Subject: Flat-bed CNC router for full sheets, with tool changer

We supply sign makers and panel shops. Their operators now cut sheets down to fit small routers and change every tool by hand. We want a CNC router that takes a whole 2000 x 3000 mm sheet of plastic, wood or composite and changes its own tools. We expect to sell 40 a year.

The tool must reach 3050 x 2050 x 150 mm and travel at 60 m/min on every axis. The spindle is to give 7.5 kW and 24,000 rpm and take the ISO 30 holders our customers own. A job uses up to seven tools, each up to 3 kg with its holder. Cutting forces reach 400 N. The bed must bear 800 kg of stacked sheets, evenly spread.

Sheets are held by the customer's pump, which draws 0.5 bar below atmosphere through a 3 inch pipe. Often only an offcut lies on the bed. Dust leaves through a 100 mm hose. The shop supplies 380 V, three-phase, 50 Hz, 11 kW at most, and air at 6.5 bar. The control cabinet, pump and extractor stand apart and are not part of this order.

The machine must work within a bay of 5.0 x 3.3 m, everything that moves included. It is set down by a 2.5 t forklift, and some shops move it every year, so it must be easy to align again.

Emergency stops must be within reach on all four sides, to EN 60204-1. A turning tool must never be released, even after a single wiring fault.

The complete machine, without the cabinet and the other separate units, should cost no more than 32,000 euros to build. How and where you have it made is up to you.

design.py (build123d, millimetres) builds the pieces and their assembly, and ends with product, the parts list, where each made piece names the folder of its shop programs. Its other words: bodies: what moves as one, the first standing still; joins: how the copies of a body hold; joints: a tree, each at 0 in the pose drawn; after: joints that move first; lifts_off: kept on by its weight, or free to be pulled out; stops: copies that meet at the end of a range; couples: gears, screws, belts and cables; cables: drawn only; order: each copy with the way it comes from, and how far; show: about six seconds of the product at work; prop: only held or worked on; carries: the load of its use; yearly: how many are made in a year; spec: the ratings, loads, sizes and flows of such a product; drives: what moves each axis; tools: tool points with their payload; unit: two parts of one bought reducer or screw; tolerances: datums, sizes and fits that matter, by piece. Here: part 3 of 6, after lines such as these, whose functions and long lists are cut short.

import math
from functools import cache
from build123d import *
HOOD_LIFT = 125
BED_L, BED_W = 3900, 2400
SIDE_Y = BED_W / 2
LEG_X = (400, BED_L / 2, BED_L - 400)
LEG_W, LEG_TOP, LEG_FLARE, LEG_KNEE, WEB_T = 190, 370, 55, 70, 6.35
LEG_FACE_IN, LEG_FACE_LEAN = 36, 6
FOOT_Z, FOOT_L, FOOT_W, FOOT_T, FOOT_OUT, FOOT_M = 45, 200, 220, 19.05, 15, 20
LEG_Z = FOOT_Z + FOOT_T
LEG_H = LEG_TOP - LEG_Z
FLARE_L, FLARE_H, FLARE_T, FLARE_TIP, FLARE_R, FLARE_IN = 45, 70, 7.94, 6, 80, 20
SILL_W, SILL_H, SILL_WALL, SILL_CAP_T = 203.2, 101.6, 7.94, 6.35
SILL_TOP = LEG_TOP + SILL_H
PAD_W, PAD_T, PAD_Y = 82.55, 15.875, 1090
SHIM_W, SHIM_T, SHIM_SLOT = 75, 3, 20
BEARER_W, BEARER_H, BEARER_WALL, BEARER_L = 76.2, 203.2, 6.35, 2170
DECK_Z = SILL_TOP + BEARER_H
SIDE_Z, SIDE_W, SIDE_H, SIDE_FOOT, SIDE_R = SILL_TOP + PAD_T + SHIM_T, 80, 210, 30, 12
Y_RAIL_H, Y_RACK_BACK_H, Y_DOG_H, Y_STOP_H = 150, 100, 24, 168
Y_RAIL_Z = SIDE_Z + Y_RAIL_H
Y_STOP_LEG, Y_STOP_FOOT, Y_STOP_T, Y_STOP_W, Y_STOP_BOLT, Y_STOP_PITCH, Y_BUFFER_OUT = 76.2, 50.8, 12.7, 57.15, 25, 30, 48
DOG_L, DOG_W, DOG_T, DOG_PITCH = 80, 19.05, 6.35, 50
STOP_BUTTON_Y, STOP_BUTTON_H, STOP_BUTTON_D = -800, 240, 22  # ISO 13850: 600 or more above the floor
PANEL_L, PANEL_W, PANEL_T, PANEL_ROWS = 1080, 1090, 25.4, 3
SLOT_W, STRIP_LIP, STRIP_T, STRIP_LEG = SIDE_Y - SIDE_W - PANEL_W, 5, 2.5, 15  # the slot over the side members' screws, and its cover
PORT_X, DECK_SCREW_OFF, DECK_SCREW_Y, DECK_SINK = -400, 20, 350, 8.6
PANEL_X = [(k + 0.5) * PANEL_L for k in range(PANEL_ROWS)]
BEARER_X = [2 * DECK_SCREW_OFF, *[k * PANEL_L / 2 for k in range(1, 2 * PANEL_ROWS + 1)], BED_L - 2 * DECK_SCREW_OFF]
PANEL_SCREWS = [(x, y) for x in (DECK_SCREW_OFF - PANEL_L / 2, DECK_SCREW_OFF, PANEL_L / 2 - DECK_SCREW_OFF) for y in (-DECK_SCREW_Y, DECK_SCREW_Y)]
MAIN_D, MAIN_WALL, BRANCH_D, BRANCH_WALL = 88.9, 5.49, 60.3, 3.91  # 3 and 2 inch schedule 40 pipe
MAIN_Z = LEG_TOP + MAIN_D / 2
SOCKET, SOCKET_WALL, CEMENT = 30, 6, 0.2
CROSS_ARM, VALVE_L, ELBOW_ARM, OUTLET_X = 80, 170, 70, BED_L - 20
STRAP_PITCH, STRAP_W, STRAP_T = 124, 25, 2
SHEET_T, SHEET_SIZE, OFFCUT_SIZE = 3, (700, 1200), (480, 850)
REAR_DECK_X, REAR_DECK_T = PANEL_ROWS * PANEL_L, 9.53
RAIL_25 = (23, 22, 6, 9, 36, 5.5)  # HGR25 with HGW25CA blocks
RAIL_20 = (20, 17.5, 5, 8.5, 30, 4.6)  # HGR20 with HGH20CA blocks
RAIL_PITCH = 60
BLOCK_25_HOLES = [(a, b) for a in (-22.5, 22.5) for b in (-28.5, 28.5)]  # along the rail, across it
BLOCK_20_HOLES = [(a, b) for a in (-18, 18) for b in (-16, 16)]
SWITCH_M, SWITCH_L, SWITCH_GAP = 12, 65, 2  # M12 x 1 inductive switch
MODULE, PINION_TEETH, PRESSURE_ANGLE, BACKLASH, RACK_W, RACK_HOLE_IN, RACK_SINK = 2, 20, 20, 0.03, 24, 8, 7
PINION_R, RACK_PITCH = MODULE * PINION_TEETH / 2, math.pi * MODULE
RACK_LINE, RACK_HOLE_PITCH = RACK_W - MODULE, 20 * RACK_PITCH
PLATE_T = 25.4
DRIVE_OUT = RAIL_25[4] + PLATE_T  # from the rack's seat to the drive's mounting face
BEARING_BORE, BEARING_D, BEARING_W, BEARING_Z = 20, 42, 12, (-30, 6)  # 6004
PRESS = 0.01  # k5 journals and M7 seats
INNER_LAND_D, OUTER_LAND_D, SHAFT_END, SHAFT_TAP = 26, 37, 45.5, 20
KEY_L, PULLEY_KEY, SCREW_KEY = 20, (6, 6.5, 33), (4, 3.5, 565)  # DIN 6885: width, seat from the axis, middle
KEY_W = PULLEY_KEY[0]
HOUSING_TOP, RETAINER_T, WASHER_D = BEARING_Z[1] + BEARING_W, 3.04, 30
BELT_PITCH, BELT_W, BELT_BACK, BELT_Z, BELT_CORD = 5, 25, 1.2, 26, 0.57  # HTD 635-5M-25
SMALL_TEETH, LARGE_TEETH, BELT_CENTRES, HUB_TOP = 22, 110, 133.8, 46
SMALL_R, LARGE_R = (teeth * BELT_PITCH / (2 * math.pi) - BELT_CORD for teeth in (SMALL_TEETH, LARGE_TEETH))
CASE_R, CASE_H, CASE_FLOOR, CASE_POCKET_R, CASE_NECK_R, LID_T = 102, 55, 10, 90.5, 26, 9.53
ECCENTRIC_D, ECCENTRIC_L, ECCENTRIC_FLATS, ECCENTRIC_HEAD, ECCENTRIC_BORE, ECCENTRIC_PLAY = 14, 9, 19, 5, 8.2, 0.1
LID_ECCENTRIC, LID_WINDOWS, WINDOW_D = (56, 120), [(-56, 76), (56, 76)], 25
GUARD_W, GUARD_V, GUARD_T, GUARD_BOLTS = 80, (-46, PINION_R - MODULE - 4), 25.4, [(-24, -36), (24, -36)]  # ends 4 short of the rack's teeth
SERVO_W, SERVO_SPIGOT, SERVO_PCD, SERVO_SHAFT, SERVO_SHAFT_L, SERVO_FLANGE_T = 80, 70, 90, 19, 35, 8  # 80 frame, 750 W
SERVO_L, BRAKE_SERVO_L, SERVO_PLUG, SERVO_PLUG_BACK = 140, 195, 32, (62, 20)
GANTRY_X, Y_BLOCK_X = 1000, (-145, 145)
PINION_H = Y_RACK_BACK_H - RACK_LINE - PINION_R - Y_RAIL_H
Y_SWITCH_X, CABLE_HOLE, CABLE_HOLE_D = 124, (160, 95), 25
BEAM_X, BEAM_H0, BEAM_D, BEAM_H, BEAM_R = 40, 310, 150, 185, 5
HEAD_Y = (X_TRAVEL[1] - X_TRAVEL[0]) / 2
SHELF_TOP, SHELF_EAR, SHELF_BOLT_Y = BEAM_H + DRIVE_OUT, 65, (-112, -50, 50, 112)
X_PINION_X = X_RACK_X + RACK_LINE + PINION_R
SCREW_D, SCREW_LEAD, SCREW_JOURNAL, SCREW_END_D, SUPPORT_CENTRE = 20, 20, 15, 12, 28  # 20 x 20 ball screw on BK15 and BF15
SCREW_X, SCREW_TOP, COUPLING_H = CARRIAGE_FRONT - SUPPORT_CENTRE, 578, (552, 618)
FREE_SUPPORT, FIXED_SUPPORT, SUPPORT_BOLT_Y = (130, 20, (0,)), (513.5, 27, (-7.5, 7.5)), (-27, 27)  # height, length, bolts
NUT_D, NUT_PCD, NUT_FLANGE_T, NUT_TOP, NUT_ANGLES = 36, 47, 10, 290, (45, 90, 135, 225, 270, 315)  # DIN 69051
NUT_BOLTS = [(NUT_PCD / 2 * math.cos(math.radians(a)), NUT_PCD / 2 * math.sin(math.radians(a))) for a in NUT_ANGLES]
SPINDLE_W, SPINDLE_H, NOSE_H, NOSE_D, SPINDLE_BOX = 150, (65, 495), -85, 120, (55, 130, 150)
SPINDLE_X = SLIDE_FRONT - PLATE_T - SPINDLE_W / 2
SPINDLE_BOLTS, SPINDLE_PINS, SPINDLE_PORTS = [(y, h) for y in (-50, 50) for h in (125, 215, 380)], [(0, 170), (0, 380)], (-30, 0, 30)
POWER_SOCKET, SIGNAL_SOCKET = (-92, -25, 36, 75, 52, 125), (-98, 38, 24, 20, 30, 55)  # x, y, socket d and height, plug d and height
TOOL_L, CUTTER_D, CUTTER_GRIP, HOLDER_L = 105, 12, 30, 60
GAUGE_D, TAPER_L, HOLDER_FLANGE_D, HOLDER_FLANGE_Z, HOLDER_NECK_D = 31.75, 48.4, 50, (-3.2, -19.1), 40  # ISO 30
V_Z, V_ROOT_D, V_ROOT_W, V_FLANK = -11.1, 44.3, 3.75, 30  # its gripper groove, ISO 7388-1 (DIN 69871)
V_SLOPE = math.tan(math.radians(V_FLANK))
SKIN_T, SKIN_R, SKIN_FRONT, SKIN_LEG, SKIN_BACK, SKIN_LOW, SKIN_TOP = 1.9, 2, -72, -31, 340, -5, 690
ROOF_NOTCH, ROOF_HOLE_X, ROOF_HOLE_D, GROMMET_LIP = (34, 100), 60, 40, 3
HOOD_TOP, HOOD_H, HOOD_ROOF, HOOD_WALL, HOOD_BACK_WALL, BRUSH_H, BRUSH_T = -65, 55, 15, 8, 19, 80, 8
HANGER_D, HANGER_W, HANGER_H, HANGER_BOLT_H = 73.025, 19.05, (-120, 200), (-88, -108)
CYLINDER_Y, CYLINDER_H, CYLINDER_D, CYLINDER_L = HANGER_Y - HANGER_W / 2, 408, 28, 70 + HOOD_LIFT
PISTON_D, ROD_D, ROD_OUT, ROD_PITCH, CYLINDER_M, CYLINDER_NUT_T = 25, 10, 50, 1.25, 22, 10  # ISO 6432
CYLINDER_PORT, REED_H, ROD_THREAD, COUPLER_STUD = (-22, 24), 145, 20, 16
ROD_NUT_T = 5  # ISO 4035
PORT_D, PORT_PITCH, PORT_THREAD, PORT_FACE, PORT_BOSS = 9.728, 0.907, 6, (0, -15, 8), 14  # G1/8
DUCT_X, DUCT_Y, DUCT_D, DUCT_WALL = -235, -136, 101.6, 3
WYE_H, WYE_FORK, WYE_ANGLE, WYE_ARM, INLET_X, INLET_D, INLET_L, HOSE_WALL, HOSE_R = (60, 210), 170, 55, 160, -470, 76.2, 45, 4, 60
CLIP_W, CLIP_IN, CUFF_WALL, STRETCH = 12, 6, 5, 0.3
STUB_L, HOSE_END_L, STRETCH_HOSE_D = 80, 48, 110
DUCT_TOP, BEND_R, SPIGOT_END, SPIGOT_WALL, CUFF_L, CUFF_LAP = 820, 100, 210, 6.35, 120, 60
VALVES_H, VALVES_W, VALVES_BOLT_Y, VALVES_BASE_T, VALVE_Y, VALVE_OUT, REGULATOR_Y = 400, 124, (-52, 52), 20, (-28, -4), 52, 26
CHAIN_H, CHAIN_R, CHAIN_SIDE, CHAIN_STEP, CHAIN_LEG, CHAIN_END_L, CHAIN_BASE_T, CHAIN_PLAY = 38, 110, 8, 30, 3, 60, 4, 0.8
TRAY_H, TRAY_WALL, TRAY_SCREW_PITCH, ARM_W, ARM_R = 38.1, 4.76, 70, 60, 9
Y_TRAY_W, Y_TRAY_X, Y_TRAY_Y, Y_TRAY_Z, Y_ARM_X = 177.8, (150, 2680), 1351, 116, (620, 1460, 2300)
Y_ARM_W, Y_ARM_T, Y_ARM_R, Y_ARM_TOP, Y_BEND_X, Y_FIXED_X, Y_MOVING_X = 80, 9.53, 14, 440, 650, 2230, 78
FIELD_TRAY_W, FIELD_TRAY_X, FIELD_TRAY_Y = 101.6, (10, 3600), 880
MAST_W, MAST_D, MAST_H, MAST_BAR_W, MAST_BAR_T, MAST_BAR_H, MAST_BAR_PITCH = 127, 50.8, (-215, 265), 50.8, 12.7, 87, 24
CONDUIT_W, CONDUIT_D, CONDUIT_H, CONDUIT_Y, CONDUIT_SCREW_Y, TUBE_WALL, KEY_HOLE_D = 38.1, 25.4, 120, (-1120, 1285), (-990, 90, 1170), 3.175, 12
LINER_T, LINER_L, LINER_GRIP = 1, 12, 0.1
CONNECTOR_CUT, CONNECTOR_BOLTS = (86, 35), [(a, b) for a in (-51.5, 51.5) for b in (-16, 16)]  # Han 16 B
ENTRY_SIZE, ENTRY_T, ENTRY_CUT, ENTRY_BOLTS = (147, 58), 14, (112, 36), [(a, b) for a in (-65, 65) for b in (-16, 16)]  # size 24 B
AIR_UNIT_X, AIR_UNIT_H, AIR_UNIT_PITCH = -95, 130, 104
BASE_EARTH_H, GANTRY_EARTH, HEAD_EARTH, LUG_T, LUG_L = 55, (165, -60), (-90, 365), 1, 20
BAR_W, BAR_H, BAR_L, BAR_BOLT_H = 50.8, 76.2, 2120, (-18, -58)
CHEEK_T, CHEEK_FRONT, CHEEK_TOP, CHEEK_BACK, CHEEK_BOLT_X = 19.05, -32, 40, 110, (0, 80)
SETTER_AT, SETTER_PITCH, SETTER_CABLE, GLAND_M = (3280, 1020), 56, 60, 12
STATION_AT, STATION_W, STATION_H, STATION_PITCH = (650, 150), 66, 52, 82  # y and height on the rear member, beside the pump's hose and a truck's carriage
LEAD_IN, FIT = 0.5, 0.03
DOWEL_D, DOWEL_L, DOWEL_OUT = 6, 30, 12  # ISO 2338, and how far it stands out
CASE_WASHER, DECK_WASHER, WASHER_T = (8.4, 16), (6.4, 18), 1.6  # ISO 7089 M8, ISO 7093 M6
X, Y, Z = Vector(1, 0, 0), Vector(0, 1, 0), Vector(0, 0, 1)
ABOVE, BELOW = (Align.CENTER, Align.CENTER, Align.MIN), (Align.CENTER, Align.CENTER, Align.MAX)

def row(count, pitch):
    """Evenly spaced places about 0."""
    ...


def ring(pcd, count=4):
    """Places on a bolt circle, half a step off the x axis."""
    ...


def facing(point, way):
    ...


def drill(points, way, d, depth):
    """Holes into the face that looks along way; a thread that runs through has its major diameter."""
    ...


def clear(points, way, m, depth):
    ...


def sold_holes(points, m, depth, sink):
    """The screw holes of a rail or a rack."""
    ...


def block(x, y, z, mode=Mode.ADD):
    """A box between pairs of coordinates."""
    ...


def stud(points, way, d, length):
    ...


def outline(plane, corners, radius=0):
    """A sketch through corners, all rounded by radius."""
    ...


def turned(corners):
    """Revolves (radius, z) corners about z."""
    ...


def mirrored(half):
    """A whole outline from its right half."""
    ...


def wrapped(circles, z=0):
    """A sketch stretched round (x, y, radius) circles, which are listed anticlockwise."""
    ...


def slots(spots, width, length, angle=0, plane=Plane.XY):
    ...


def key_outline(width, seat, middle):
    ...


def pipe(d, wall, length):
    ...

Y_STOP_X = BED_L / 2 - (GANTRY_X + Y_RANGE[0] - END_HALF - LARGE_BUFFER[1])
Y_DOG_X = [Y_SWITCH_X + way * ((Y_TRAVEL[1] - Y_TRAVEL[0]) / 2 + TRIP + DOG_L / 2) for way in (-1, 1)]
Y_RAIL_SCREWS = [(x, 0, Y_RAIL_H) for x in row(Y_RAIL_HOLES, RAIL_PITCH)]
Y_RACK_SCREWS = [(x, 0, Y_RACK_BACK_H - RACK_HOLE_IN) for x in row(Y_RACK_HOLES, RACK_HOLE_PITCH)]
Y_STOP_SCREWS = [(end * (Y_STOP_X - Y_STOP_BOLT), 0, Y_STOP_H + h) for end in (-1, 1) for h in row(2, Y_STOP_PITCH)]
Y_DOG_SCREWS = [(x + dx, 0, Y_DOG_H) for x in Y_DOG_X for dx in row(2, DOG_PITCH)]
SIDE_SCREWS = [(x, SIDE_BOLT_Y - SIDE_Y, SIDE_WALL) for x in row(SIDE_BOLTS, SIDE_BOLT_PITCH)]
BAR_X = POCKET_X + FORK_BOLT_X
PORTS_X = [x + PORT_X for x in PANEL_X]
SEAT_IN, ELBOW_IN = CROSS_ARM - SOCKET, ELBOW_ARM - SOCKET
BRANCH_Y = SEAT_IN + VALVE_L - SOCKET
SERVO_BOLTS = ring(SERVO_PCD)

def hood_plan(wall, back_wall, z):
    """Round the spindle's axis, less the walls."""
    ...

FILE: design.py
# ---------------------------------------------------------------- Bought: fasteners

HEADS = {"ISO4762": {3: (5.5, 3, 2.5), 4: (7, 4, 3), 5: (8.5, 5, 4), 6: (10, 6, 5), 8: (13, 8, 6), 10: (16, 10, 8)},  # diameter, height, key
         "ISO7380": {4: (7.6, 2.2, 2.5), 5: (9.5, 2.75, 3), 6: (10.5, 3.3, 4), 8: (14, 4.4, 5)}, "ISO10642": {5: (11.2, 3.1, 3)}, "ISO4026": {4: (4, 4, 2)}}


def hexagon(z, flats):
    with BuildSketch(Plane.XY.offset(z)) as sketch:
        RegularPolygon(flats / 2, 6, major_radius=False)
    return sketch.sketch


@cache
def make_screw(name):
    standard, size = name.split(" M")
    m, length = map(int, size.split("x"))
    d, high, key = HEADS[standard][m]
    head, top = {"ISO4762": ([(m / 2, 0), (d / 2, 0), (d / 2, high)], high), "ISO7380": ([(m / 2, 0), (d / 2, 0), (d / 2, 0.3 * high), (0.62 * key, high)], high),
                 "ISO10642": ([(m / 2, -high), (d / 2, 0)], 0), "ISO4026": ([(m / 2, 0)], 0)}[standard]
    with BuildPart() as part:
        turned([(0, -length), (m / 2, -length), *head, (0, top)])
        extrude(hexagon(top, key), -0.55 * high, mode=Mode.SUBTRACT)
    return part.part


def make_nut(m, flats, height):
    with BuildPart() as part:
        extrude(hexagon(0, flats), height)
        drill([(0, 0, height)], Z, m, height)
    return part.part


def make_washer(bore, d):
    return pipe(d, (d - bore) / 2, WASHER_T)


def make_dowel(d, length):
    with BuildPart() as part:
        Cylinder(d / 2, length, align=ABOVE)
        chamfer(part.edges().filter_by(GeomType.CIRCLE), d / 10)
    return part.part


def make_post(m, flats, length):
    """Hexagon spacer with a stud below and a thread above."""
    with BuildPart() as part:
        extrude(hexagon(0, flats), length)
        stud([(0, 0, 0)], -Z, m, 2 * m - 1)
        drill([(0, 0, length)], Z, m, 2.5 * m)
    return part.part


def make_key(size):
    with BuildPart() as part:
        extrude(key_outline(*size), size[0], dir=X)
    return part.part


def make_grommet():
    bore, seat, lip = ROOF_HOLE_D / 2 - GROMMET_LIP, ROOF_HOLE_D / 2, ROOF_HOLE_D / 2 + GROMMET_LIP
    with BuildPart() as part:
        turned([(bore, GROMMET_LIP), (lip, GROMMET_LIP), (lip, 0), (seat, 0), (seat, -SKIN_T), (seat + 1, -SKIN_T), (seat - 1, -SKIN_T - GROMMET_LIP), (bore, -SKIN_T - GROMMET_LIP)])
    return part.part


def make_gland():
    with BuildPart() as part:
        turned([(0, -8), (GLAND_M / 2, -8), (GLAND_M / 2, 5.5), (8.3, 5.5), (8.3, 17), (GLAND_M / 2, 22), (0, 22)])
        extrude(hexagon(0, 15), 3.5)
        drill([(0, 0, 22)], Z, 6.5, 30)
    return part.part


def make_earth_lug():
    """Its barrel points along +x."""
    with BuildPart() as part:
        Cylinder(6, LUG_T, align=ABOVE)
        block((0, LUG_L), (-3, 3), (0, LUG_T))
        stud([(LUG_L, 0, 3.2)], -X, 6, 10)
        drill([(0, 0, LUG_T)], Z, 6.4, LUG_T)
    return part.part


def make_levelling_foot():
    with BuildPart() as part:
        turned([(0, 0), (60, 0), (60, 12), (22, 26), (FOOT_M / 2, 26), (FOOT_M / 2, 95), (0, 95)])
        extrude(hexagon(26, 24), 12)
    return part.part


def make_buffer(size):
    d, height, m, length = size
    with BuildPart() as part:
        Cylinder(d / 2, height, align=ABOVE)
        fillet(part.edges().sort_by(Axis.Z)[-1], 2)
        stud([(0, 0, 0)], -Z, m, length)
    return part.part


def make_shim_pack():
    """Its slot opens toward -y, so that leaves go in from outside round the screw."""
    with BuildPart() as part:
        with BuildSketch():
            RectangleRounded(SHIM_W, SHIM_W, 5)
            with Locations((0, -SHIM_W / 2)):
                SlotOverall(SHIM_W, SHIM_SLOT, rotation=90, mode=Mode.SUBTRACT)
        extrude(amount=SHIM_T)
    return part.part


def make_slot_cover():
    """Its lips lie on z = 0."""
    half, t = SLOT_W / 2, STRIP_T
    with BuildPart() as part:
        extrude(outline(Plane.YZ, mirrored([(half - t, 0), (half - t, -STRIP_LEG), (half - 1, -STRIP_LEG), (half, 3 - STRIP_LEG), (half, 0), (half + STRIP_LIP, 0), (half + STRIP_LIP - t, t)])), REAR_DECK_X, dir=X)
    return part.part


def make_window_plug():
    r = (WINDOW_D + STRETCH) / 2
    with BuildPart() as part:
        turned([(0, 1.5), (r + 2, 1.5), (r + 2, 0), (r, 0), (r, -7), (r - 1, -8), (r - 2.5, -8), (r - 2.5, 0), (0, 0)])
    return part.part


# ---------------------------------------------------------------- Bought: guides and drives


def rail_section(size, gap=0):
    half, high = size[0] / 2 + gap, size[1]
    return outline(Plane.YZ, mirrored([(half, 0), (half, 0.3 * high), (half - 2.5, 0.42 * high), (half - 2.5, 0.6 * high), (half, 0.72 * high), (half, high + gap - 1), (half - 1, high + gap)]))


def make_rail(size, holes, end):
    """Along x, on z = 0."""
    spots = [(x, 0, size[1]) for x in row(holes, RAIL_PITCH)]
    with BuildPart() as part:
        extrude(rail_section(size), spots[-1][0] + end, both=True)
        sold_holes(spots, size[2], size[1], size[3])
    return part.part


def make_y_block():
    top, gap = RAIL_25[4:]
    with BuildPart() as part:
        block((-42, 42), (-23, 23), (gap, top - 1.5))
        block((-29.5, 29.5), (-24, 24), (gap, top))
        block((-29.5, 29.5), (-35, 35), (top - 14, top))
        stud([(42, 0, top - 7)], X, 6, 8)
        extrude(rail_section(RAIL_25, FIT), 50, both=True, mode=Mode.SUBTRACT)
        drill([(a, b, top) for a, b in BLOCK_25_HOLES], Z, 8, 14)
    return part.part


@cache
def make_small_block():
    top, gap = RAIL_20[4:]
    with BuildPart() as part:
        block((-38.75, 38.75), (-21, 21), (gap, top - 1))
        block((-25.25, 25.25), (-22, 22), (gap, top))
        stud([(38.75, 0, top - 6)], X, 6, 10)
        extrude(rail_section(RAIL_20, FIT), 50, both=True, mode=Mode.SUBTRACT)
        drill([(a, b, top) for a, b in BLOCK_20_HOLES], Z, 5, 7)
    return part.part


def make_rack(teeth, holes):
    """Along x, with a gap in the middle; its back lies on y = 0, its side on z = 0."""
    slope, half = math.tan(math.radians(PRESSURE_ANGLE)), teeth * RACK_PITCH / 2
    flank = [(RACK_PITCH / 4 + 1.25 * MODULE * slope, RACK_LINE - 1.25 * MODULE), (RACK_PITCH / 4 - MODULE * slope, RACK_W)]
    tooth = [(-a, b) for a, b in flank] + flank[::-1]
    with BuildPart() as part:
        with BuildSketch():
            Polygon((half, 0), (half, flank[0][1]), *[(x + a, b) for x in row(teeth, RACK_PITCH) for a, b in tooth][::-1], (-half, flank[0][1]), (-half, 0), align=None)
        extrude(amount=RACK_W)
        sold_holes([(x, RACK_HOLE_IN, RACK_W) for x in row(holes, RACK_HOLE_PITCH)], 6, RACK_W, RACK_SINK)
    return part.part


def make_bearing_ring(inner):
    return pipe(27, (27 - BEARING_BORE) / 2, BEARING_W) if inner else pipe(BEARING_D, (BEARING_D - 27.1) / 2, BEARING_W)


def pulley_section(radius, teeth):
    with BuildSketch(Plane.XY.offset(BELT_Z - 1)) as sketch:
        Circle(radius)
        with PolarLocations(radius - 0.6, teeth):
            Circle(1.55, mode=Mode.SUBTRACT)
    return sketch.sketch


def keyed_bore(d, low, high, key=KEY_W):
    drill([(0, 0, high)], Z, d + FIT, high - low)
    block((0, d / 2 + 0.47 * key), (-key / 2 - FIT / 2, key / 2 + FIT / 2), (low, high), Mode.SUBTRACT)


def make_large_pulley():
    low, high, rim, hub = BELT_Z - 1, BELT_Z + BELT_W + 1, LARGE_R - 12, 22
    with BuildPart() as part:
        extrude(pulley_section(LARGE_R, LARGE_TEETH), high - low)
        stud([(0, 0, low)], -Z, 2 * LARGE_R + 5, 1.5)  # the belt lies on this flange until it is tensioned
        drill([(0, 0, high)], Z, 2 * rim, high - low + 1.5)
        turned([(0, HOUSING_TOP), (INNER_LAND_D / 2, HOUSING_TOP), (INNER_LAND_D / 2, low - 2), (hub, low - 2), (hub, low + 9), (rim + 1, low + 9), (rim + 1, low + 17), (hub, low + 17), (hub, HUB_TOP), (0, HUB_TOP)])
        drill([(u, v, high) for u, v in ring(hub + rim, 6)], Z, 34, high - low)
        keyed_bore(BEARING_BORE, HOUSING_TOP, HUB_TOP)
    return part.part


SERVO_Z, SET_SCREW_Z, SMALL_HUB_R = CASE_H + LID_T, CASE_H + 2.5, 17


def make_small_pulley():
    low, high = BELT_Z - 1, BELT_Z + BELT_W + 1
    with BuildPart() as part:
        extrude(pulley_section(SMALL_R, SMALL_TEETH), high - low)
        stud([(0, 0, low - 1.5), (0, 0, high)], Z, 40, 1.5)
        stud([(0, 0, high)], Z, 2 * SMALL_HUB_R, SERVO_Z - 3.5 - high)
        keyed_bore(SERVO_SHAFT, low - 1.5, SERVO_Z)
        drill([(SMALL_HUB_R, 0, SET_SCREW_Z)], X, 4, 6)
    return part.part


def make_belt():
    loop = lambda more: wrapped([(0, 0, LARGE_R + more), (0, BELT_CENTRES, SMALL_R + more)], BELT_Z)
    with BuildPart() as part:
        extrude(loop(BELT_BACK), BELT_W, dir=Z)
        extrude(loop(FIT), BELT_W, dir=Z, mode=Mode.SUBTRACT)
    return part.part


def rotor_profile(gap):
    shaft, core = SERVO_SHAFT / 2 + gap, 20 + gap
    return [(0, -SERVO_SHAFT_L), (shaft, -SERVO_SHAFT_L), (shaft, 22 - gap), (core, 22 - gap), (core, 85 + gap), (7.5 + gap, 85 + gap), (7.5 + gap, 110 + gap), (0, 110 + gap)]


def make_servo(length):
    """Its flange lies on z = 0; the power and encoder plugs stand toward -y."""
    half = SERVO_W / 2
    with BuildPart() as part:
        with BuildSketch():
            RectangleRounded(SERVO_W, SERVO_W, 4)
        extrude(amount=length - 36)
        with BuildSketch(Plane.XY.offset(length - 36)):
            RectangleRounded(SERVO_W - 4, SERVO_W - 4, 22)
        extrude(amount=36)
        with BuildSketch(Plane.XY.offset(SERVO_FLANGE_T)):
            with GridLocations(SERVO_W, SERVO_W, 2, 2):
                RectangleRounded(30, 30, 6)
        extrude(amount=length, mode=Mode.SUBTRACT)
        stud([(0, 0, 0)], -Z, SERVO_SPIGOT, 3)
        stud([(0, 4 - half, length - back) for back in SERVO_PLUG_BACK], -Y, 26, SERVO_PLUG + 4)
        clear([(u, v, SERVO_FLANGE_T) for u, v in SERVO_BOLTS], Z, 6, SERVO_FLANGE_T)
        revolve(outline(Plane.XZ, rotor_profile(FIT)), Axis.Z, mode=Mode.SUBTRACT)
    return part.part


@cache
def make_servo_rotor():
    with BuildPart() as part:
        turned(rotor_profile(0))
        block((0, SERVO_SHAFT / 2 + 2.5), (-KEY_W / 2, KEY_W / 2), (3 - SERVO_SHAFT_L, -4))
    return part.part


SCREW_H = (FREE_SUPPORT[0] + FREE_SUPPORT[1] / 2 + 2, FIXED_SUPPORT[0] - FIXED_SUPPORT[1] / 2 - 2)
LOCK_NUT_H = FIXED_SUPPORT[0] + FIXED_SUPPORT[1] / 2 + 2


def make_ball_screw():
    low, high = SCREW_H
    journal, end = (SCREW_JOURNAL + PRESS) / 2, SCREW_END_D / 2
    with BuildPart() as part:
        turned([(0, low - 26), (journal, low - 26), (journal, low), (SCREW_D / 2, low), (SCREW_D / 2, high), (journal, high), (journal, LOCK_NUT_H + 14), (end, LOCK_NUT_H + 14), (end, SCREW_TOP), (0, SCREW_TOP)])
        extrude(key_outline(*SCREW_KEY), SCREW_KEY[0], dir=X, mode=Mode.SUBTRACT)
    return part.part


def make_ball_nut():
    with BuildPart() as part:
        with BuildSketch():
            Circle(29)
            Rectangle(44, 58, mode=Mode.INTERSECT)
        extrude(amount=NUT_FLANGE_T)
        stud([(0, 0, 0)], -Z, NUT_D, 45)
        drill([(0, 0, NUT_FLANGE_T)], Z, SCREW_D + 2 * FIT, 60)
        clear([(x, y, NUT_FLANGE_T) for x, y in NUT_BOLTS], Z, 6, NUT_FLANGE_T)
    return part.part


def race_profile(length, gap):
    inner, race = 11 + gap, 14 + gap
    return [(inner, -length / 2 - 2), (inner, -4 - gap), (race, -4 - gap), (race, 4 + gap), (inner, 4 + gap), (inner, length / 2 + 2)]


SUPPORT_FOOT = 38


def make_support(kind):
    _, length, bolts = kind
    with BuildPart() as part:
        block((SUPPORT_CENTRE - SUPPORT_FOOT, SUPPORT_CENTRE), (-35, 35), (-length / 2, length / 2))
        block((-20, 0), (-20, 20), (-length / 2, length / 2))
        clear([(SUPPORT_CENTRE - SUPPORT_FOOT, y, h) for y in SUPPORT_BOLT_Y for h in bolts], -X, 5, SUPPORT_FOOT)
        revolve(outline(Plane.XZ, [(0, -length / 2 - 2), *race_profile(length, FIT), (0, length / 2 + 2)]), Axis.Z, mode=Mode.SUBTRACT)
    return part.part


def make_support_race(kind):
    length = kind[1]
    with BuildPart() as part:
        turned([(SCREW_JOURNAL / 2, -length / 2 - 2), *race_profile(length, 0), (SCREW_JOURNAL / 2, length / 2 + 2)])
    return part.part


def make_coupling():
    length = COUPLING_H[1] - COUPLING_H[0]
    with BuildPart() as part:
        turned([(0, 0), (20, 0), (20, 25), (19, 25), (19, length - 25), (20, length - 25), (20, length), (0, length)])
        keyed_bore(SCREW_END_D, 0, 28, SCREW_KEY[0])
        keyed_bore(SERVO_SHAFT, length - 27, length)
    return part.part


def make_switch():
    with BuildPart() as part:
        Cylinder(SWITCH_M / 2, SWITCH_L, align=ABOVE)
    return part.part


# ---------------------------------------------------------------- Bought: spindle and tools

TAPER_TOP_R = GAUGE_D / 2 - TAPER_L * 7 / 48


def spindle_shaft_profile(gap):
    return [(25 + gap, 0), (25 + gap, 25 - gap), (32 + gap, 25 - gap), (32 + gap, 380 + gap), (18 + gap, 380 + gap), (18 + gap, 440 + gap), (0, 440 + gap)]


def make_spindle():
    """Its origin is the gauge line; it is bolted by its back, at +x."""
    low, high = (h - NOSE_H for h in SPINDLE_H)
    deep, wide, start = SPINDLE_BOX
    half = SPINDLE_W / 2
    with BuildPart() as part:
        with BuildSketch(Plane.XY.offset(low)):
            RectangleRounded(SPINDLE_W, SPINDLE_W, 10)
        extrude(amount=high - low)
        turned([(0, 5), (36, 5), (42, 12), (NOSE_D / 2, 12), (NOSE_D / 2, low), (0, low)])
        turned([(0, high), (52, high), (46, high + 12), (0, high + 12)])
        front = outline(Plane.YZ.offset(-half), [(0, start - NOSE_H - 30), *mirrored([(wide / 2 - 8, start - NOSE_H), (wide / 2 - 8, high - 70), (wide / 2, high - 45), (wide / 2, high)])])
        extrude(front, deep, dir=-X)
        for x, y, d, height, *_ in (POWER_SOCKET, SIGNAL_SOCKET):
            stud([(x, y, high)], Z, d, height)
        stud([(x, half, high - 40) for x in SPINDLE_PORTS], Y, 12, 14)
        drill([(half, y, h - NOSE_H) for y, h in SPINDLE_BOLTS], X, 8, 16)
        drill([(half, y, h - NOSE_H) for y, h in SPINDLE_PINS], X, DOWEL_D, DOWEL_L - DOWEL_OUT + 2)
        revolve(outline(Plane.XZ, [(0, 0), *spindle_shaft_profile(FIT)]), Axis.Z, mode=Mode.SUBTRACT)
    return part.part


def make_spindle_shaft():
    with BuildPart() as part:
        turned([(0, TAPER_L + 26), (6.6, TAPER_L + 26), (6.6, TAPER_L + 5), (TAPER_TOP_R, TAPER_L + 1), (TAPER_TOP_R, TAPER_L), (GAUGE_D / 2, 0), *spindle_shaft_profile(0)])
    return part.part


def make_plug(socket):
    _, _, d, _, outside, height = socket
    with BuildPart() as part:
        turned([(0, 0), (d / 2, 0), (d / 2, -14), (outside / 2, -14), (outside / 2, 0.7 * height), (0.3 * outside, height), (0, height)])
    return part.part


def make_tool_holder():
    """ISO 30 with pull stud and ER32 collet; its origin is the gauge line."""
    flange, neck, root, (upper, lower) = HOLDER_FLANGE_D / 2, HOLDER_NECK_D / 2, V_ROOT_D / 2, HOLDER_FLANGE_Z
    mouth = V_ROOT_W / 2 + (flange - root) * V_SLOPE
    groove = [(flange, V_Z + mouth), (root, V_Z + V_ROOT_W / 2), (root, V_Z - V_ROOT_W / 2), (flange, V_Z - mouth)]
    with BuildPart() as part:
        turned([(0, TAPER_L + 24), (4.5, TAPER_L + 24), (6.5, TAPER_L + 21), (6.5, TAPER_L + 19), (4.5, TAPER_L + 17), (4.5, TAPER_L + 4), (6.5, TAPER_L + 4), (6.5, TAPER_L), (TAPER_TOP_R, TAPER_L),
                (GAUGE_D / 2, 0), (GAUGE_D / 2, upper), (flange, upper), *groove, (flange, lower), (neck, lower), (neck, 23 - HOLDER_L),
                (flange, 23 - HOLDER_L), (flange, 5 - HOLDER_L), (neck, -HOLDER_L), (CUTTER_D / 2, -HOLDER_L), (CUTTER_D / 2, CUTTER_GRIP - HOLDER_L), (0, CUTTER_GRIP - HOLDER_L)])
    return part.part


def make_cutter():
    with BuildPart() as part:
        Cylinder(CUTTER_D / 2, TOOL_L - HOLDER_L + CUTTER_GRIP, align=ABOVE)
        for hand in (-1, 1):
            block((hand, hand * CUTTER_D), (0, hand * CUTTER_D), (0, 32), Mode.SUBTRACT)
    return part.part


def make_tool_setter():
    with BuildPart() as part:
        with BuildSketch():
            SlotCenterToCenter(SETTER_PITCH - 24, 40, rotation=90)
        extrude(amount=8)
        turned([(0, 8), (19, 8), (19, 52), (8, 58), (8, 64), (12, 64), (12, 70), (0, 70)])
        clear([(0, y, 8) for y in row(2, SETTER_PITCH)], Z, 5, 8)
    return part.part


# ---------------------------------------------------------------- Bought: air, dust and vacuum


PISTON_H, PISTON_T, ROD_TIP = 15, 10, -ROD_OUT - HOOD_LIFT
COUPLER_L = CYLINDER_H + ROD_TIP + ROD_THREAD - ROD_NUT_T - HANGER_H[1]


def make_lift_cylinder():
    """Its origin is the shoulder of its nose; the lower port takes the flow control, and the upper has a filter."""
    with BuildPart() as part:
        Cylinder(CYLINDER_D / 2, CYLINDER_L, align=ABOVE)
        stud([(0, 0, 0)], -Z, CYLINDER_M, CYLINDER_M)
        stud([PORT_FACE], Y, PORT_BOSS, PORT_THREAD)
        drill([PORT_FACE], -Y, PORT_D, PORT_THREAD + 1)
        stud([(0, 0, CYLINDER_L)], Z, 10, 8)
        drill([(0, 0, PISTON_H)], Z, ROD_D + 2 * FIT, PISTON_H + CYLINDER_M)
        drill([(0, 0, PISTON_H)], -Z, PISTON_D + 2 * FIT, PISTON_T + HOOD_LIFT)
    return part.part


def make_flow_control():
    """Its origin is the cylinder's. One needle sets how fast the hood rises, the other how fast it sinks."""
    (port_y, port_h), (_, face, h), half = CYLINDER_PORT, PORT_FACE, PORT_BOSS / 2
    with BuildPart() as part:
        block((-half, half), (port_y - half, face), (h - half, h + half))
        stud([PORT_FACE], Y, PORT_D, PORT_THREAD)
        stud([(0, port_y, h)], Z, 10, port_h - h)
        for way in (-X, -Y):
            stud([(0, port_y, h)], way, 8, half + 10)
    return part.part


def make_lift_rod():
    with BuildPart() as part:
        stud([(0, 0, ROD_TIP)], Z, ROD_D, PISTON_H - ROD_TIP)
        stud([(0, 0, PISTON_H)], Z, PISTON_D, PISTON_T)
    return part.part

def make_rod_coupler():
    """Floats, so that the rod only pulls and the rail alone guides the hood."""
    with BuildPart() as part:
        Cylinder(12, COUPLER_L - ROD_THREAD, align=ABOVE)
        extrude(hexagon(COUPLER_L - ROD_THREAD, 17), ROD_THREAD)
        stud([(0, 0, 0)], -Z, ROD_D, COUPLER_STUD)
        drill([(0, 0, COUPLER_L)], Z, ROD_D, ROD_THREAD + 2)
    return part.part


def make_hood_switch():
    """Strapped to the cylinder where the piston stands when the hood is up."""
    r = CYLINDER_D / 2
    with BuildPart() as part:
        Cylinder(r + 0.6, 8)
        block((r, r + 7), (-4, 4), (-13, 13))
        Cylinder(r, 8, mode=Mode.SUBTRACT)
    return part.part


def make_brush(half):
    """One of two strips, that meet beside the spindle."""
    with BuildPart() as part:
        extrude(hood_plan(0, 0, 0), BRUSH_H, dir=-Z)
        extrude(hood_plan(BRUSH_T, BRUSH_T, 0), BRUSH_H, dir=-Z, mode=Mode.SUBTRACT)
        split(bisect_by=Plane.YZ, keep=half)
    return part.part


WYE_WAY = Vector(-math.sin(math.radians(WYE_ANGLE)), 0, -math.cos(math.radians(WYE_ANGLE)))


def make_duct_wye():
    """Its origin is where the branch leaves the axis."""
    low, high = (h - WYE_FORK for h in WYE_H)
    with BuildPart() as part:
        stud([(0, 0, low)], Z, DUCT_D + 10, high - low)
        stud([(0, 0, 0)], WYE_WAY, INLET_D, WYE_ARM)
        drill([(0, 0, 0)], -WYE_WAY, INLET_D - 2 * DUCT_WALL, WYE_ARM)
        drill([(0, 0, high)], Z, DUCT_D - 2 * DUCT_WALL, high - low)
        drill([(0, 0, high)], Z, DUCT_D + CEMENT, SOCKET)
        drill([(0, 0, low)], -Z, DUCT_D + CEMENT, SOCKET)
    return part.part


def make_inlet_hose():
    """From the wye's branch down to the hood's front inlet; its origin is the wye's."""
    start, corner = WYE_WAY * (WYE_ARM - SOCKET), WYE_WAY * ((INLET_X - DUCT_X) / WYE_WAY.X)
    with BuildPart() as part:
        with BuildLine() as path:
            FilletPolyline(start, corner, (corner.X, 0, HOOD_TOP + 2 - WYE_FORK), radius=HOSE_R)
        with BuildSketch(Plane(origin=start, z_dir=WYE_WAY)):
            Circle(INLET_D / 2 + HOSE_WALL)
            Circle((INLET_D - STRETCH) / 2, mode=Mode.SUBTRACT)
        sweep(path=path.line)
        with Locations(*[facing(start + WYE_WAY * along, WYE_WAY) for along in range(SOCKET, 120, 16)]):
            Torus(INLET_D / 2 + HOSE_WALL, 2.5)
    return part.part


def make_hose_clip(d):
    """Worm-drive clip round a hose of that outside diameter."""
    with BuildPart() as part:
        turned([(d / 2, 0), (d / 2 + 0.8, 0), (d / 2 + 0.8, CLIP_W), (d / 2, CLIP_W)])
        block((-11, 11), (d / 2 + 0.1, d / 2 + 11), (0, CLIP_W))
        stud([(11, d / 2 + 6, CLIP_W / 2)], X, 8, 8)
    return part.part


def make_cable_bush():
    """Pushed into a cable hole in a plate."""
    bore, seat = CABLE_HOLE_D / 2 - 2, CABLE_HOLE_D / 2
    with BuildPart() as part:
        turned([(bore, 1.5), (seat + 2, 1.5), (seat + 2, 0), (seat, 0), (seat, -PLATE_T), (seat + 0.6, -PLATE_T), (seat - 1, -PLATE_T - 2), (bore, -PLATE_T - 2)])
    return part.part


def tube_liner(width, depth):
    """Pushed into the mouth of a cable tube, so that no cable rubs on the sawn edge; z = 0 is the tube's end."""
    inside = [size - 2 * TUBE_WALL for size in (depth, width)]
    with BuildPart() as part:
        Box(depth, width, LINER_T, align=ABOVE)
        Box(*[size + LINER_GRIP for size in inside], LINER_L, align=BELOW)
        Box(*[size - 2 * LINER_T for size in inside], 2 * LINER_L, mode=Mode.SUBTRACT)
    return part.part


def make_conduit_liner():
    return tube_liner(CONDUIT_W, CONDUIT_D)


def make_mast_liner():
    return tube_liner(MAST_W, MAST_D)


def bend(d, wall, radius):
    """A pipe bend with two sockets, that open toward -z and +x; its origin is where their axes meet."""
    with BuildPart() as part:
        with BuildSketch(Plane.XY.offset(-radius)):
            Circle(d / 2 + CEMENT / 2 + SOCKET_WALL / 2)
            Circle(d / 2 - wall, mode=Mode.SUBTRACT)
        revolve(axis=Axis((radius, 0, -radius), Y), revolution_arc=90)
        for way in (-Z, X):
            stud([way * radius], way, d + 2 * SOCKET_WALL - 1, SOCKET)
            drill([way * (radius + SOCKET)], way, d + CEMENT, SOCKET)
    return part.part


def make_duct_bend():
    return bend(DUCT_D, DUCT_WALL, BEND_R)


def make_vacuum_elbow():
    return bend(BRANCH_D, BRANCH_WALL, ELBOW_IN)


def make_hose_end():
    """A cuff of the stretch hose."""
    return pipe(DUCT_D + 2 * CUFF_WALL, CUFF_WALL + STRETCH / 2, HOSE_END_L)


def make_hose_cuff():
    bore = (DUCT_D - STRETCH) / 2
    with BuildPart() as part:
        turned([(bore, 0), (DUCT_D / 2 + CUFF_WALL, 0), (DUCT_D / 2 + CUFF_WALL, CUFF_LAP), (DUCT_D / 2 - 3, CUFF_L), (DUCT_D / 2 - 10, CUFF_L), (DUCT_D / 2 - 6, CUFF_LAP), (bore, CUFF_LAP)])
    return part.part


def make_vacuum_cross():
    with BuildPart() as part:
        for way, d, wall in ((X, MAIN_D, MAIN_WALL), (Y, BRANCH_D, BRANCH_WALL)):
            stud([-way * CROSS_ARM], way, d + 2 * SOCKET_WALL, 2 * CROSS_ARM)
        for way, d, wall in ((X, MAIN_D, MAIN_WALL), (Y, BRANCH_D, BRANCH_WALL)):
            drill([way * CROSS_ARM], way, d - 2 * wall, 2 * CROSS_ARM)
            for end in (way, -way):
                drill([end * CROSS_ARM], end, d + CEMENT, SOCKET)
    return part.part


def make_vacuum_plug():
    with BuildPart() as part:
        turned([(MAIN_D / 2 - MAIN_WALL, 0), (MAIN_D / 2, 0), (MAIN_D / 2, SOCKET + 6), (0, SOCKET + 6), (0, SOCKET), (MAIN_D / 2 - MAIN_WALL, SOCKET)])
    return part.part


VALVE_COIL = (VALVE_L / 2, 105)


def make_zone_valve():
    """Along y from its spigot to its socket, with the coil below; it comes out between its two union nuts."""
    with BuildPart() as part:
        stud([(0, 0, 0)], Y, BRANCH_D, VALVE_L)
        stud([(0, SOCKET + 8, 0)], Y, 88, VALVE_L - 2 * SOCKET - 16)
        stud([(0, VALVE_L / 2 + y - 10, 0) for y in row(2, VALVE_L - 2 * SOCKET - 36)], Y, 100, 20)
        stud([(0, VALVE_L, 0)], -Y, BRANCH_D + 2 * SOCKET_WALL, SOCKET + 8)
        block((-22, 22), (VALVE_COIL[0] - 22, VALVE_COIL[0] + 22), (-VALVE_COIL[1], -35))
        drill([(0, VALVE_L, 0)], Y, BRANCH_D - 2 * BRANCH_WALL, VALVE_L)
        drill([(0, VALVE_L, 0)], Y, BRANCH_D + CEMENT, SOCKET)
    return part.part


def make_pipe_strap():
    r = MAIN_D / 2
    with BuildPart() as part:
        with BuildSketch(Plane.YZ):
            with Locations((0, r)):
                Circle(r + STRAP_T)
            Rectangle(2 * (r + STRAP_T), r, align=(Align.CENTER, Align.MIN))
            Rectangle(STRAP_PITCH + STRAP_W, STRAP_T, align=(Align.CENTER, Align.MIN))
            with Locations((0, r)):
                Circle(r, mode=Mode.SUBTRACT)
                Rectangle(2 * r, 2 * r, align=(Align.CENTER, Align.MAX), mode=Mode.SUBTRACT)
        extrude(amount=STRAP_W / 2, both=True)
        clear([(0, y, STRAP_T) for y in row(2, STRAP_PITCH)], Z, 6, STRAP_T)
    return part.part


def make_valve_block():
    """The hood's valve, the tool release valve and the seal air regulator on one base, at x = 0."""
    with BuildPart() as part:
        block((0, VALVES_BASE_T), (-VALVES_W / 2, VALVES_W / 2), (-25, 25))
        for y in VALVE_Y:
            block((VALVES_BASE_T, VALVE_OUT), (y - 9, y + 9), (-35, 45))
        stud([(VALVES_BASE_T, REGULATOR_Y, 0)], X, 30, 45)
        clear([(VALVES_BASE_T, y, 0) for y in VALVES_BOLT_Y], X, 5, VALVES_BASE_T)
    return part.part


def make_air_unit():
    """Inlet coupling, two filters, regulator and pressure switch, with their back on y = 0."""
    with BuildPart() as part:
        block((-66, 66), (0, 44), (-16, 16))
        stud([(x, 23, -16) for x in row(3, 44)], -Z, 36, 70)
        stud([(66, 22, 0)], X, 12, 24)
        stud([(0, 23, 16)], Z, 28, 36)
        stud([(0, 44, 0)], Y, 30, 14)
        stud([(-44, 23, 16)], Z, 24, 30)
        drill([(x, 0, 0) for x in row(2, AIR_UNIT_PITCH)], -Y, 5, 12)
    return part.part


# ---------------------------------------------------------------- Bought: electrics and cable chains


def make_connector():
    wide, high = CONNECTOR_CUT
    with BuildPart() as part:
        block((0, 4), (-57, 57), (-21.5, 21.5))
        block((4, 29), (-46, 46), (-21.5, 21.5))
        block((-12, 0), (3 - wide / 2, wide / 2 - 3), (2 - high / 2, high / 2 - 2))
        block((14, 29), (-43, 43), (-18.5, 18.5), Mode.SUBTRACT)
        clear([(4, a, b) for a, b in CONNECTOR_BOLTS], X, 4, 4)
    return part.part


def make_cable_entry(kind):
    """Seals and clamps each cable in a grommet of its own; its back lies on x = 0."""
    with BuildPart() as part:
        with BuildSketch(Plane.YZ):
            RectangleRounded(*ENTRY_SIZE, 6)
        extrude(amount=-ENTRY_T)
        clear([(0, a, b) for a, b in ENTRY_BOLTS], X, 4, ENTRY_T)
        for y, h, d in ENTRIES[kind].values():
            drill([(0, y, h)], X, d + 0.2, ENTRY_T)
    return part.part


def make_stop_station():
    with BuildPart() as part:
        with BuildSketch():
            RectangleRounded(STATION_W, STATION_W, 8)
        extrude(amount=STATION_H)
        extrude(slots([(0, 0)], 16, STATION_PITCH, 90), 8)
        with Locations((0, 0, STATION_H)):
            add(make_stop_button())
        clear([(0, y, 8) for y in row(2, STATION_PITCH)], Z, 5, 8)
    return part.part


def make_stop_button():
    with BuildPart() as part:
        turned([(0, -22), (STOP_BUTTON_D / 2, -22), (STOP_BUTTON_D / 2, 0), (15, 0), (15, 10), (9, 10), (9, 18), (20, 18), (20, 26), (12, 31), (0, 31)])
    return part.part


def make_stop_contacts():
    with BuildPart() as part:
        Cylinder(15, 20, align=BELOW)
        block((-15, 15), (-20, 20), (-45, -20))
        drill([(0, 0, 0)], Z, STOP_BUTTON_D, 20)
    return part.part


def chain_width(tray_width):
    return tray_width - 2 * TRAY_WALL - CHAIN_PLAY


def make_chain_bend(width):
    """The links that stand in the bend, which opens toward +x; its origin is the bend's centre."""
    angles = [math.radians(a) for a in range(90, 271, CHAIN_STEP)]
    pins = [Vector(CHAIN_R * math.cos(a), CHAIN_R * math.sin(a)) for a in angles]
    pins += [pins[-1] + X * k * (pins[1] - pins[0]).length for k in range(1, CHAIN_LEG + 1)]
    links = [Location((a + b) / 2, math.degrees(math.atan2((b - a).Y, (b - a).X))) for a, b in zip(pins, pins[1:])]
    with BuildPart() as part:
        for k, link in enumerate(links):
            inner = k % 2 if k < len(angles) else 0
            with BuildSketch(Plane.XZ):
                with Locations(link):
                    SlotCenterToCenter((pins[1] - pins[0]).length, CHAIN_H - inner)
            extrude(amount=width / 2 - inner, both=True)
        block((-2 * CHAIN_R, 2 * CHAIN_R), (CHAIN_SIDE - width / 2, width / 2 - CHAIN_SIDE), (-2 * CHAIN_R, 2 * CHAIN_R), Mode.SUBTRACT)
        with BuildSketch(Plane.XZ):
            with Locations(*links), GridLocations(1, CHAIN_H - 6, 1, 2):
                Rectangle(22, 4)
        extrude(amount=width / 2 - CHAIN_SIDE, both=True)
    return part.part


def make_chain_end(width):
    """The cables are tied to the comb at its +x end."""
    with BuildPart() as part:
        Box(CHAIN_END_L, width, CHAIN_H, align=ABOVE)
        block((-CHAIN_END_L, CHAIN_END_L), (CHAIN_SIDE - width / 2, width / 2 - CHAIN_SIDE), (CHAIN_BASE_T, CHAIN_H), Mode.SUBTRACT)
        with BuildSketch():
            with Locations(*[(CHAIN_END_L / 2, y) for y in row(int(width / 12) - 2, 12)]):
                Rectangle(28, 4)
        extrude(amount=CHAIN_BASE_T, mode=Mode.SUBTRACT)
        clear([(0, y, CHAIN_BASE_T) for y in row(2, TRAY_SCREW_PITCH)], Z, 5, CHAIN_BASE_T)
    return part.part


def make_work_sheet(size):
    with BuildPart() as part:
        Box(*size, SHEET_T, align=ABOVE)
    return part.part


# ---------------------------------------------------------------- Places, in the order of assembly

places, bodies, screws, joins, order = {}, {}, {}, [], []
HERE, SIDES = Location(), (-1, 1)


def place(piece, body, spots):
    """Books copies of a piece on a body, and gives their names."""
    known = places.setdefault(piece, [])
    names = [f"{piece}-{len(known) + k + 1}" for k in range(len(spots))]
    known.extend(spots)
    bodies.setdefault(body, []).extend(names)
    return names


def put(steps, names, *moves):
    """One step; moves lead from the copies' place outward."""
    steps.append({"put": names, "path": list(moves)} if len(moves) > 1 else {"put": names, "from": moves[0].normalized(), "travel": moves[0].length})


def fit(steps, piece, body, spots, *moves):
    names = place(piece, body, spots)
    put(steps, names, *moves)
    return names


def group(steps, name, inner, *moves):
    steps.append({"group": name, "steps": inner})
    put(steps, ["@" + name], *moves)


def pointing(frame, way):
    return (Location((0, 0, 0), frame.orientation) * Pos(way)).position


def screw(steps, piece, size, body, frame, points, way, seat=0):
    """Screws whose heads bear seat beyond the points of that frame."""
    screws[piece] = size
    return fit(steps, piece, body, [frame * facing(Vector(point) + way * seat, way) for point in points], pointing(frame, way) * (int(size.split("x")[1]) + 25))


def join(kind, firsts, seconds):
    joins.extend([first, second, kind] for first in firsts for second in seconds)


def guard(steps, body, frame):
    """A pinion's guard, behind the plate that carries its drive."""
    behind = frame * Pos(0, 0, -PLATE_T)
    fit(steps, "Pinion guard", body, [behind], pointing(frame, -Z) * 50)
    screw(steps, "Guard screw", "ISO4762 M5x30", body, behind, [(u, v, -GUARD_T) for u, v in GUARD_BOLTS], -Z, sunk(5))


def eccentrics(steps, body, frame, spots, z):
    fit(steps, "Eccentric", body, [frame * Pos(u, v, z) for u, v in spots], pointing(frame, Z) * 60)
    screw(steps, "Eccentric screw", "ISO7380 M8x30", body, frame, [(u, v, z) for u, v in spots], Z, ECCENTRIC_HEAD)


def earth(body, frame):
    """An earth point on bare metal, with a screw of its own."""
    fit(order, "Earth lug", body, [frame], pointing(frame, Z) * 30)
    screw(order, "Earth screw", "ISO4762 M6x10", body, frame, [(0, 0, LUG_T)], Z)
    return frame


def lying(point, along, up):
    return Location(Plane(origin=point, x_dir=along, z_dir=up))


def turn(side):
    return Rot(0, 0, 0 if side > 0 else 180)


def sunk(m):
    return -m - 1


TABLE = {side: Pos(BED_L / 2, side * SIDE_Y, SIDE_Z) * turn(side) for side in SIDES}
GANTRY = Pos(GANTRY_X, 0, Y_RAIL_Z)
BEAM = GANTRY * Pos(BEAM_X, 0, BEAM_H0)
HEAD = BEAM * Pos(0, HEAD_Y, 0)
NOSE = HEAD * Pos(SPINDLE_X, 0, NOSE_H)
Y_UNIT = {side: GANTRY * lying((0, side * (SIDE_Y + DRIVE_OUT), PINION_H), -X * side, Y * side) for side in SIDES}
X_UNIT = HEAD * lying((X_PINION_X, 0, SHELF_TOP), -Y, Z)
TRAY_HOLES = row(2, TRAY_SCREW_PITCH)

# Every screw in metal on the gantry and the head, the earth screws apart, is set with medium thread locker.
# The base is MIG welded in a fixture, stress relieved and painted.
leg_webs = []
for x in LEG_X:
    foot_plates = fit(order, "Foot plate", "frame", [Pos(x, side * (SIDE_Y + FOOT_OUT), FOOT_Z) * turn(side) for side in SIDES], Z * 400)
    webs = fit(order, "Leg web", "frame", [Pos(x + dx, 0, LEG_Z) for dx in row(2, LEG_W - WEB_T)], Z * 400)
    faces = fit(order, "Leg face", "frame", [Pos(x, side * (SIDE_Y - LEG_FACE_IN), LEG_Z + LEG_H / 2) * Rot(-side * LEG_FACE_LEAN, 0, 0) for side in SIDES], Z * 400)
    lifts = fit(order, "Lift plate", "frame", [Pos(x, 0, LEG_Z)], Z * 400) if x != LEG_X[1] else []
    join("weld", webs, foot_plates + faces + lifts + fit(order, "Leg tie", "frame", [Pos(x, 0, LEG_TOP)], Z * 100))
    leg_webs += webs
sills = {}
for side in SIDES:
    sill = Pos(0, side * (SIDE_Y - SILL_W / 2), LEG_TOP + SILL_H / 2)
    sills[side] = fit(order, "Sill", "frame", [sill], Z * 200)
    join("weld", sills[side], leg_webs + fit(order, "Sill cap", "frame", [sill * Pos(BED_L - SILL_CAP_T, 0, 0)], X * 50))
    flares = fit(order, "Leg flare", "frame", [Pos(x + hand * LEG_W / 2, side * (SIDE_Y - FLARE_IN), LEG_TOP) * turn(hand) for x in LEG_X for hand in SIDES], Y * side * 120)
    joins.extend([flare, web, "weld"] for flare, web in zip(flares, leg_webs))
    join("weld", sills[side], flares + fit(order, "Side pad", "frame", [Pos(BED_L / 2, side * PAD_Y, SILL_TOP) * turn(side)], Z * 100))
join("weld", sills[-1] + sills[1], fit(order, "Bearer", "frame", [Pos(x, 0, SILL_TOP + BEARER_H / 2) for x in BEARER_X], Z * 100))
join("weld", sills[1], fit(order, "Tray hanger", "frame", [Pos(x, SIDE_Y, Y_TRAY_Z) for x in Y_ARM_X], Y * 100))
FEET = [(x, side * (SIDE_Y + FOOT_OUT)) for x in LEG_X for side in SIDES]
fit(order, "Levelling foot", "frame", [Pos(x, y, 0) for x, y in FEET], -Z * 80)
fit(order, "Foot nut", "frame", [Pos(x, y, LEG_Z) for x, y in FEET], Z * 60)
BASE_LUG = earth("frame", lying((Y_ARM_X[-1], SIDE_Y + Y_ARM_T, Y_TRAY_Z + BASE_EARTH_H), X, Y))
FIELD_TRAY = Pos(0, FIELD_TRAY_Y, LEG_TOP)
fit(order, "Field tray", "frame", [FIELD_TRAY], -X * BED_L)
screw(order, "Tray screw", "ISO10642 M5x10", "frame", FIELD_TRAY, [(x, y, TRAY_WALL) for x in LEG_X for y in TRAY_HOLES], Z)

# The vacuum pipes are solvent cemented, and sealed into the deck.
off_socket, down = SOCKET + 5, -Z * 400
main, risers = [], []
for x in PORTS_X:
    cross = fit(order, "Vacuum cross", "frame", [Pos(x, 0, MAIN_Z)], X * off_socket, down)
    before = main or fit(order, "Vacuum plug", "frame", [facing((x - SEAT_IN, 0, MAIN_Z), -X)], -X * 150)
    main = fit(order, "Outlet pipe" if x == PORTS_X[-1] else "Main pipe", "frame", [facing((x + SEAT_IN, 0, MAIN_Z), X)], X * (BED_L - x))
    join("glue", cross, before + main)
    for side in SIDES:
        out = Y * side
        valve = fit(order, "Zone valve", "frame", [Pos(x, side * SEAT_IN, MAIN_Z) * turn(side)], out * off_socket, down)
        branch = fit(order, "Branch pipe", "frame", [facing((x, side * BRANCH_Y, MAIN_Z), out)], out * off_socket, down)
        elbow = fit(order, "Vacuum elbow", "frame", [lying((x, side * PANEL_W / 2, MAIN_Z), -out, -Z)], out * off_socket, down)
        riser = fit(order, "Riser pipe", "frame", [Pos(x, side * PANEL_W / 2, MAIN_Z + ELBOW_IN)], Z * 300)
        join("glue", valve, cross + branch)
        join("glue", elbow, branch + riser)
        risers += riser
fit(order, "Pipe strap", "frame", [Pos(x, 0, LEG_TOP) for x in LEG_X], Z * 350)
screw(order, "Strap screw", "ISO4762 M6x8", "frame", HERE, [(x, y, LEG_TOP) for x in LEG_X for y in row(2, STRAP_PITCH)], Z, STRAP_T)

side_members, y_racks, y_buffers = {}, {}, {}
for side, table in TABLE.items():
    out = Y * side * 100
    fit(order, "Shim pack", "frame", [table * Pos(x, PAD_Y + PAD_W / 2 - SIDE_Y, -SHIM_T) for x, *_ in SIDE_SCREWS], out)
    side_members[side] = fit(order, "Side member", "frame", [table], Z * 300)
    screw(order, "Side member screw", "ISO4762 M8x25", "frame", table, SIDE_SCREWS, Z)
    fit(order, "Y rail", "frame", [table * lying((0, 0, Y_RAIL_H), X, Y)], out)
    screw(order, "Y rail screw", "ISO4762 M6x25", "frame", table, Y_RAIL_SCREWS, Y, RAIL_25[1] - RAIL_25[3])
    y_racks[side] = fit(order, "Y rack", "frame", [table * lying((0, 0, Y_RACK_BACK_H), X, Y)], out)
    screw(order, "Rack screw", "ISO4762 M6x25", "frame", table, Y_RACK_SCREWS, Y, RACK_W - RACK_SINK)
    fit(order, "Switch dog", "frame", [table * lying((x, 0, Y_DOG_H), X, Y) for x in Y_DOG_X], out)
    screw(order, "Dog screw", "ISO10642 M5x16", "frame", table, Y_DOG_SCREWS, Y, DOG_T)
    for x in reversed(Y_BLOCK_X):
        fit(order, "Y block", "gantry", [GANTRY * lying((x, side * SIDE_Y, 0), -X if x > 0 else X, Y * side)], -X * (GANTRY_X + x))
    stops = [table * Pos(end * Y_STOP_X, 0, Y_STOP_H) * Rot(0, 90 + 90 * end, 0) for end in SIDES]
    fit(order, "Y stop", "frame", stops, out)
    screw(order, "Y stop screw", "ISO4762 M10x25", "frame", table, Y_STOP_SCREWS, Y, Y_STOP_T)
    y_buffers[side] = [fit(order, "Large buffer", "frame", [stop * facing((0, Y_BUFFER_OUT, 0), X)], pointing(stop, X) * 30)[0] for stop in stops[::side]]

# Deck, tool rack and end covers
PANELS = [Pos(x, side * PANEL_W / 2, DECK_Z) for x in PANEL_X for side in SIDES]
panels = []
for panel, riser in zip(PANELS, risers):
    panels += fit(order, "Deck panel", "frame", [panel], Z * 100)
    join("glue", [riser], panels[-1:])
    fit(order, "Deck washer", "frame", [panel * Pos(x, y, PANEL_T - DECK_SINK) for x, y in PANEL_SCREWS], Z * 30)
    screw(order, "Deck screw", "ISO4762 M6x25", "frame", panel, [(x, y, PANEL_T - DECK_SINK) for x, y in PANEL_SCREWS], Z, WASHER_T)

steps, rear_deck = [], Pos(REAR_DECK_X, 0, DECK_Z)
fit(steps, "Rear deck", "frame", [rear_deck], Z * 100)
fit(steps, "Rack cheek", "frame", [Pos(BAR_X, y, DECK_Z + REAR_DECK_T) for y in row(2, BAR_L + CHEEK_T)], Z * 100)
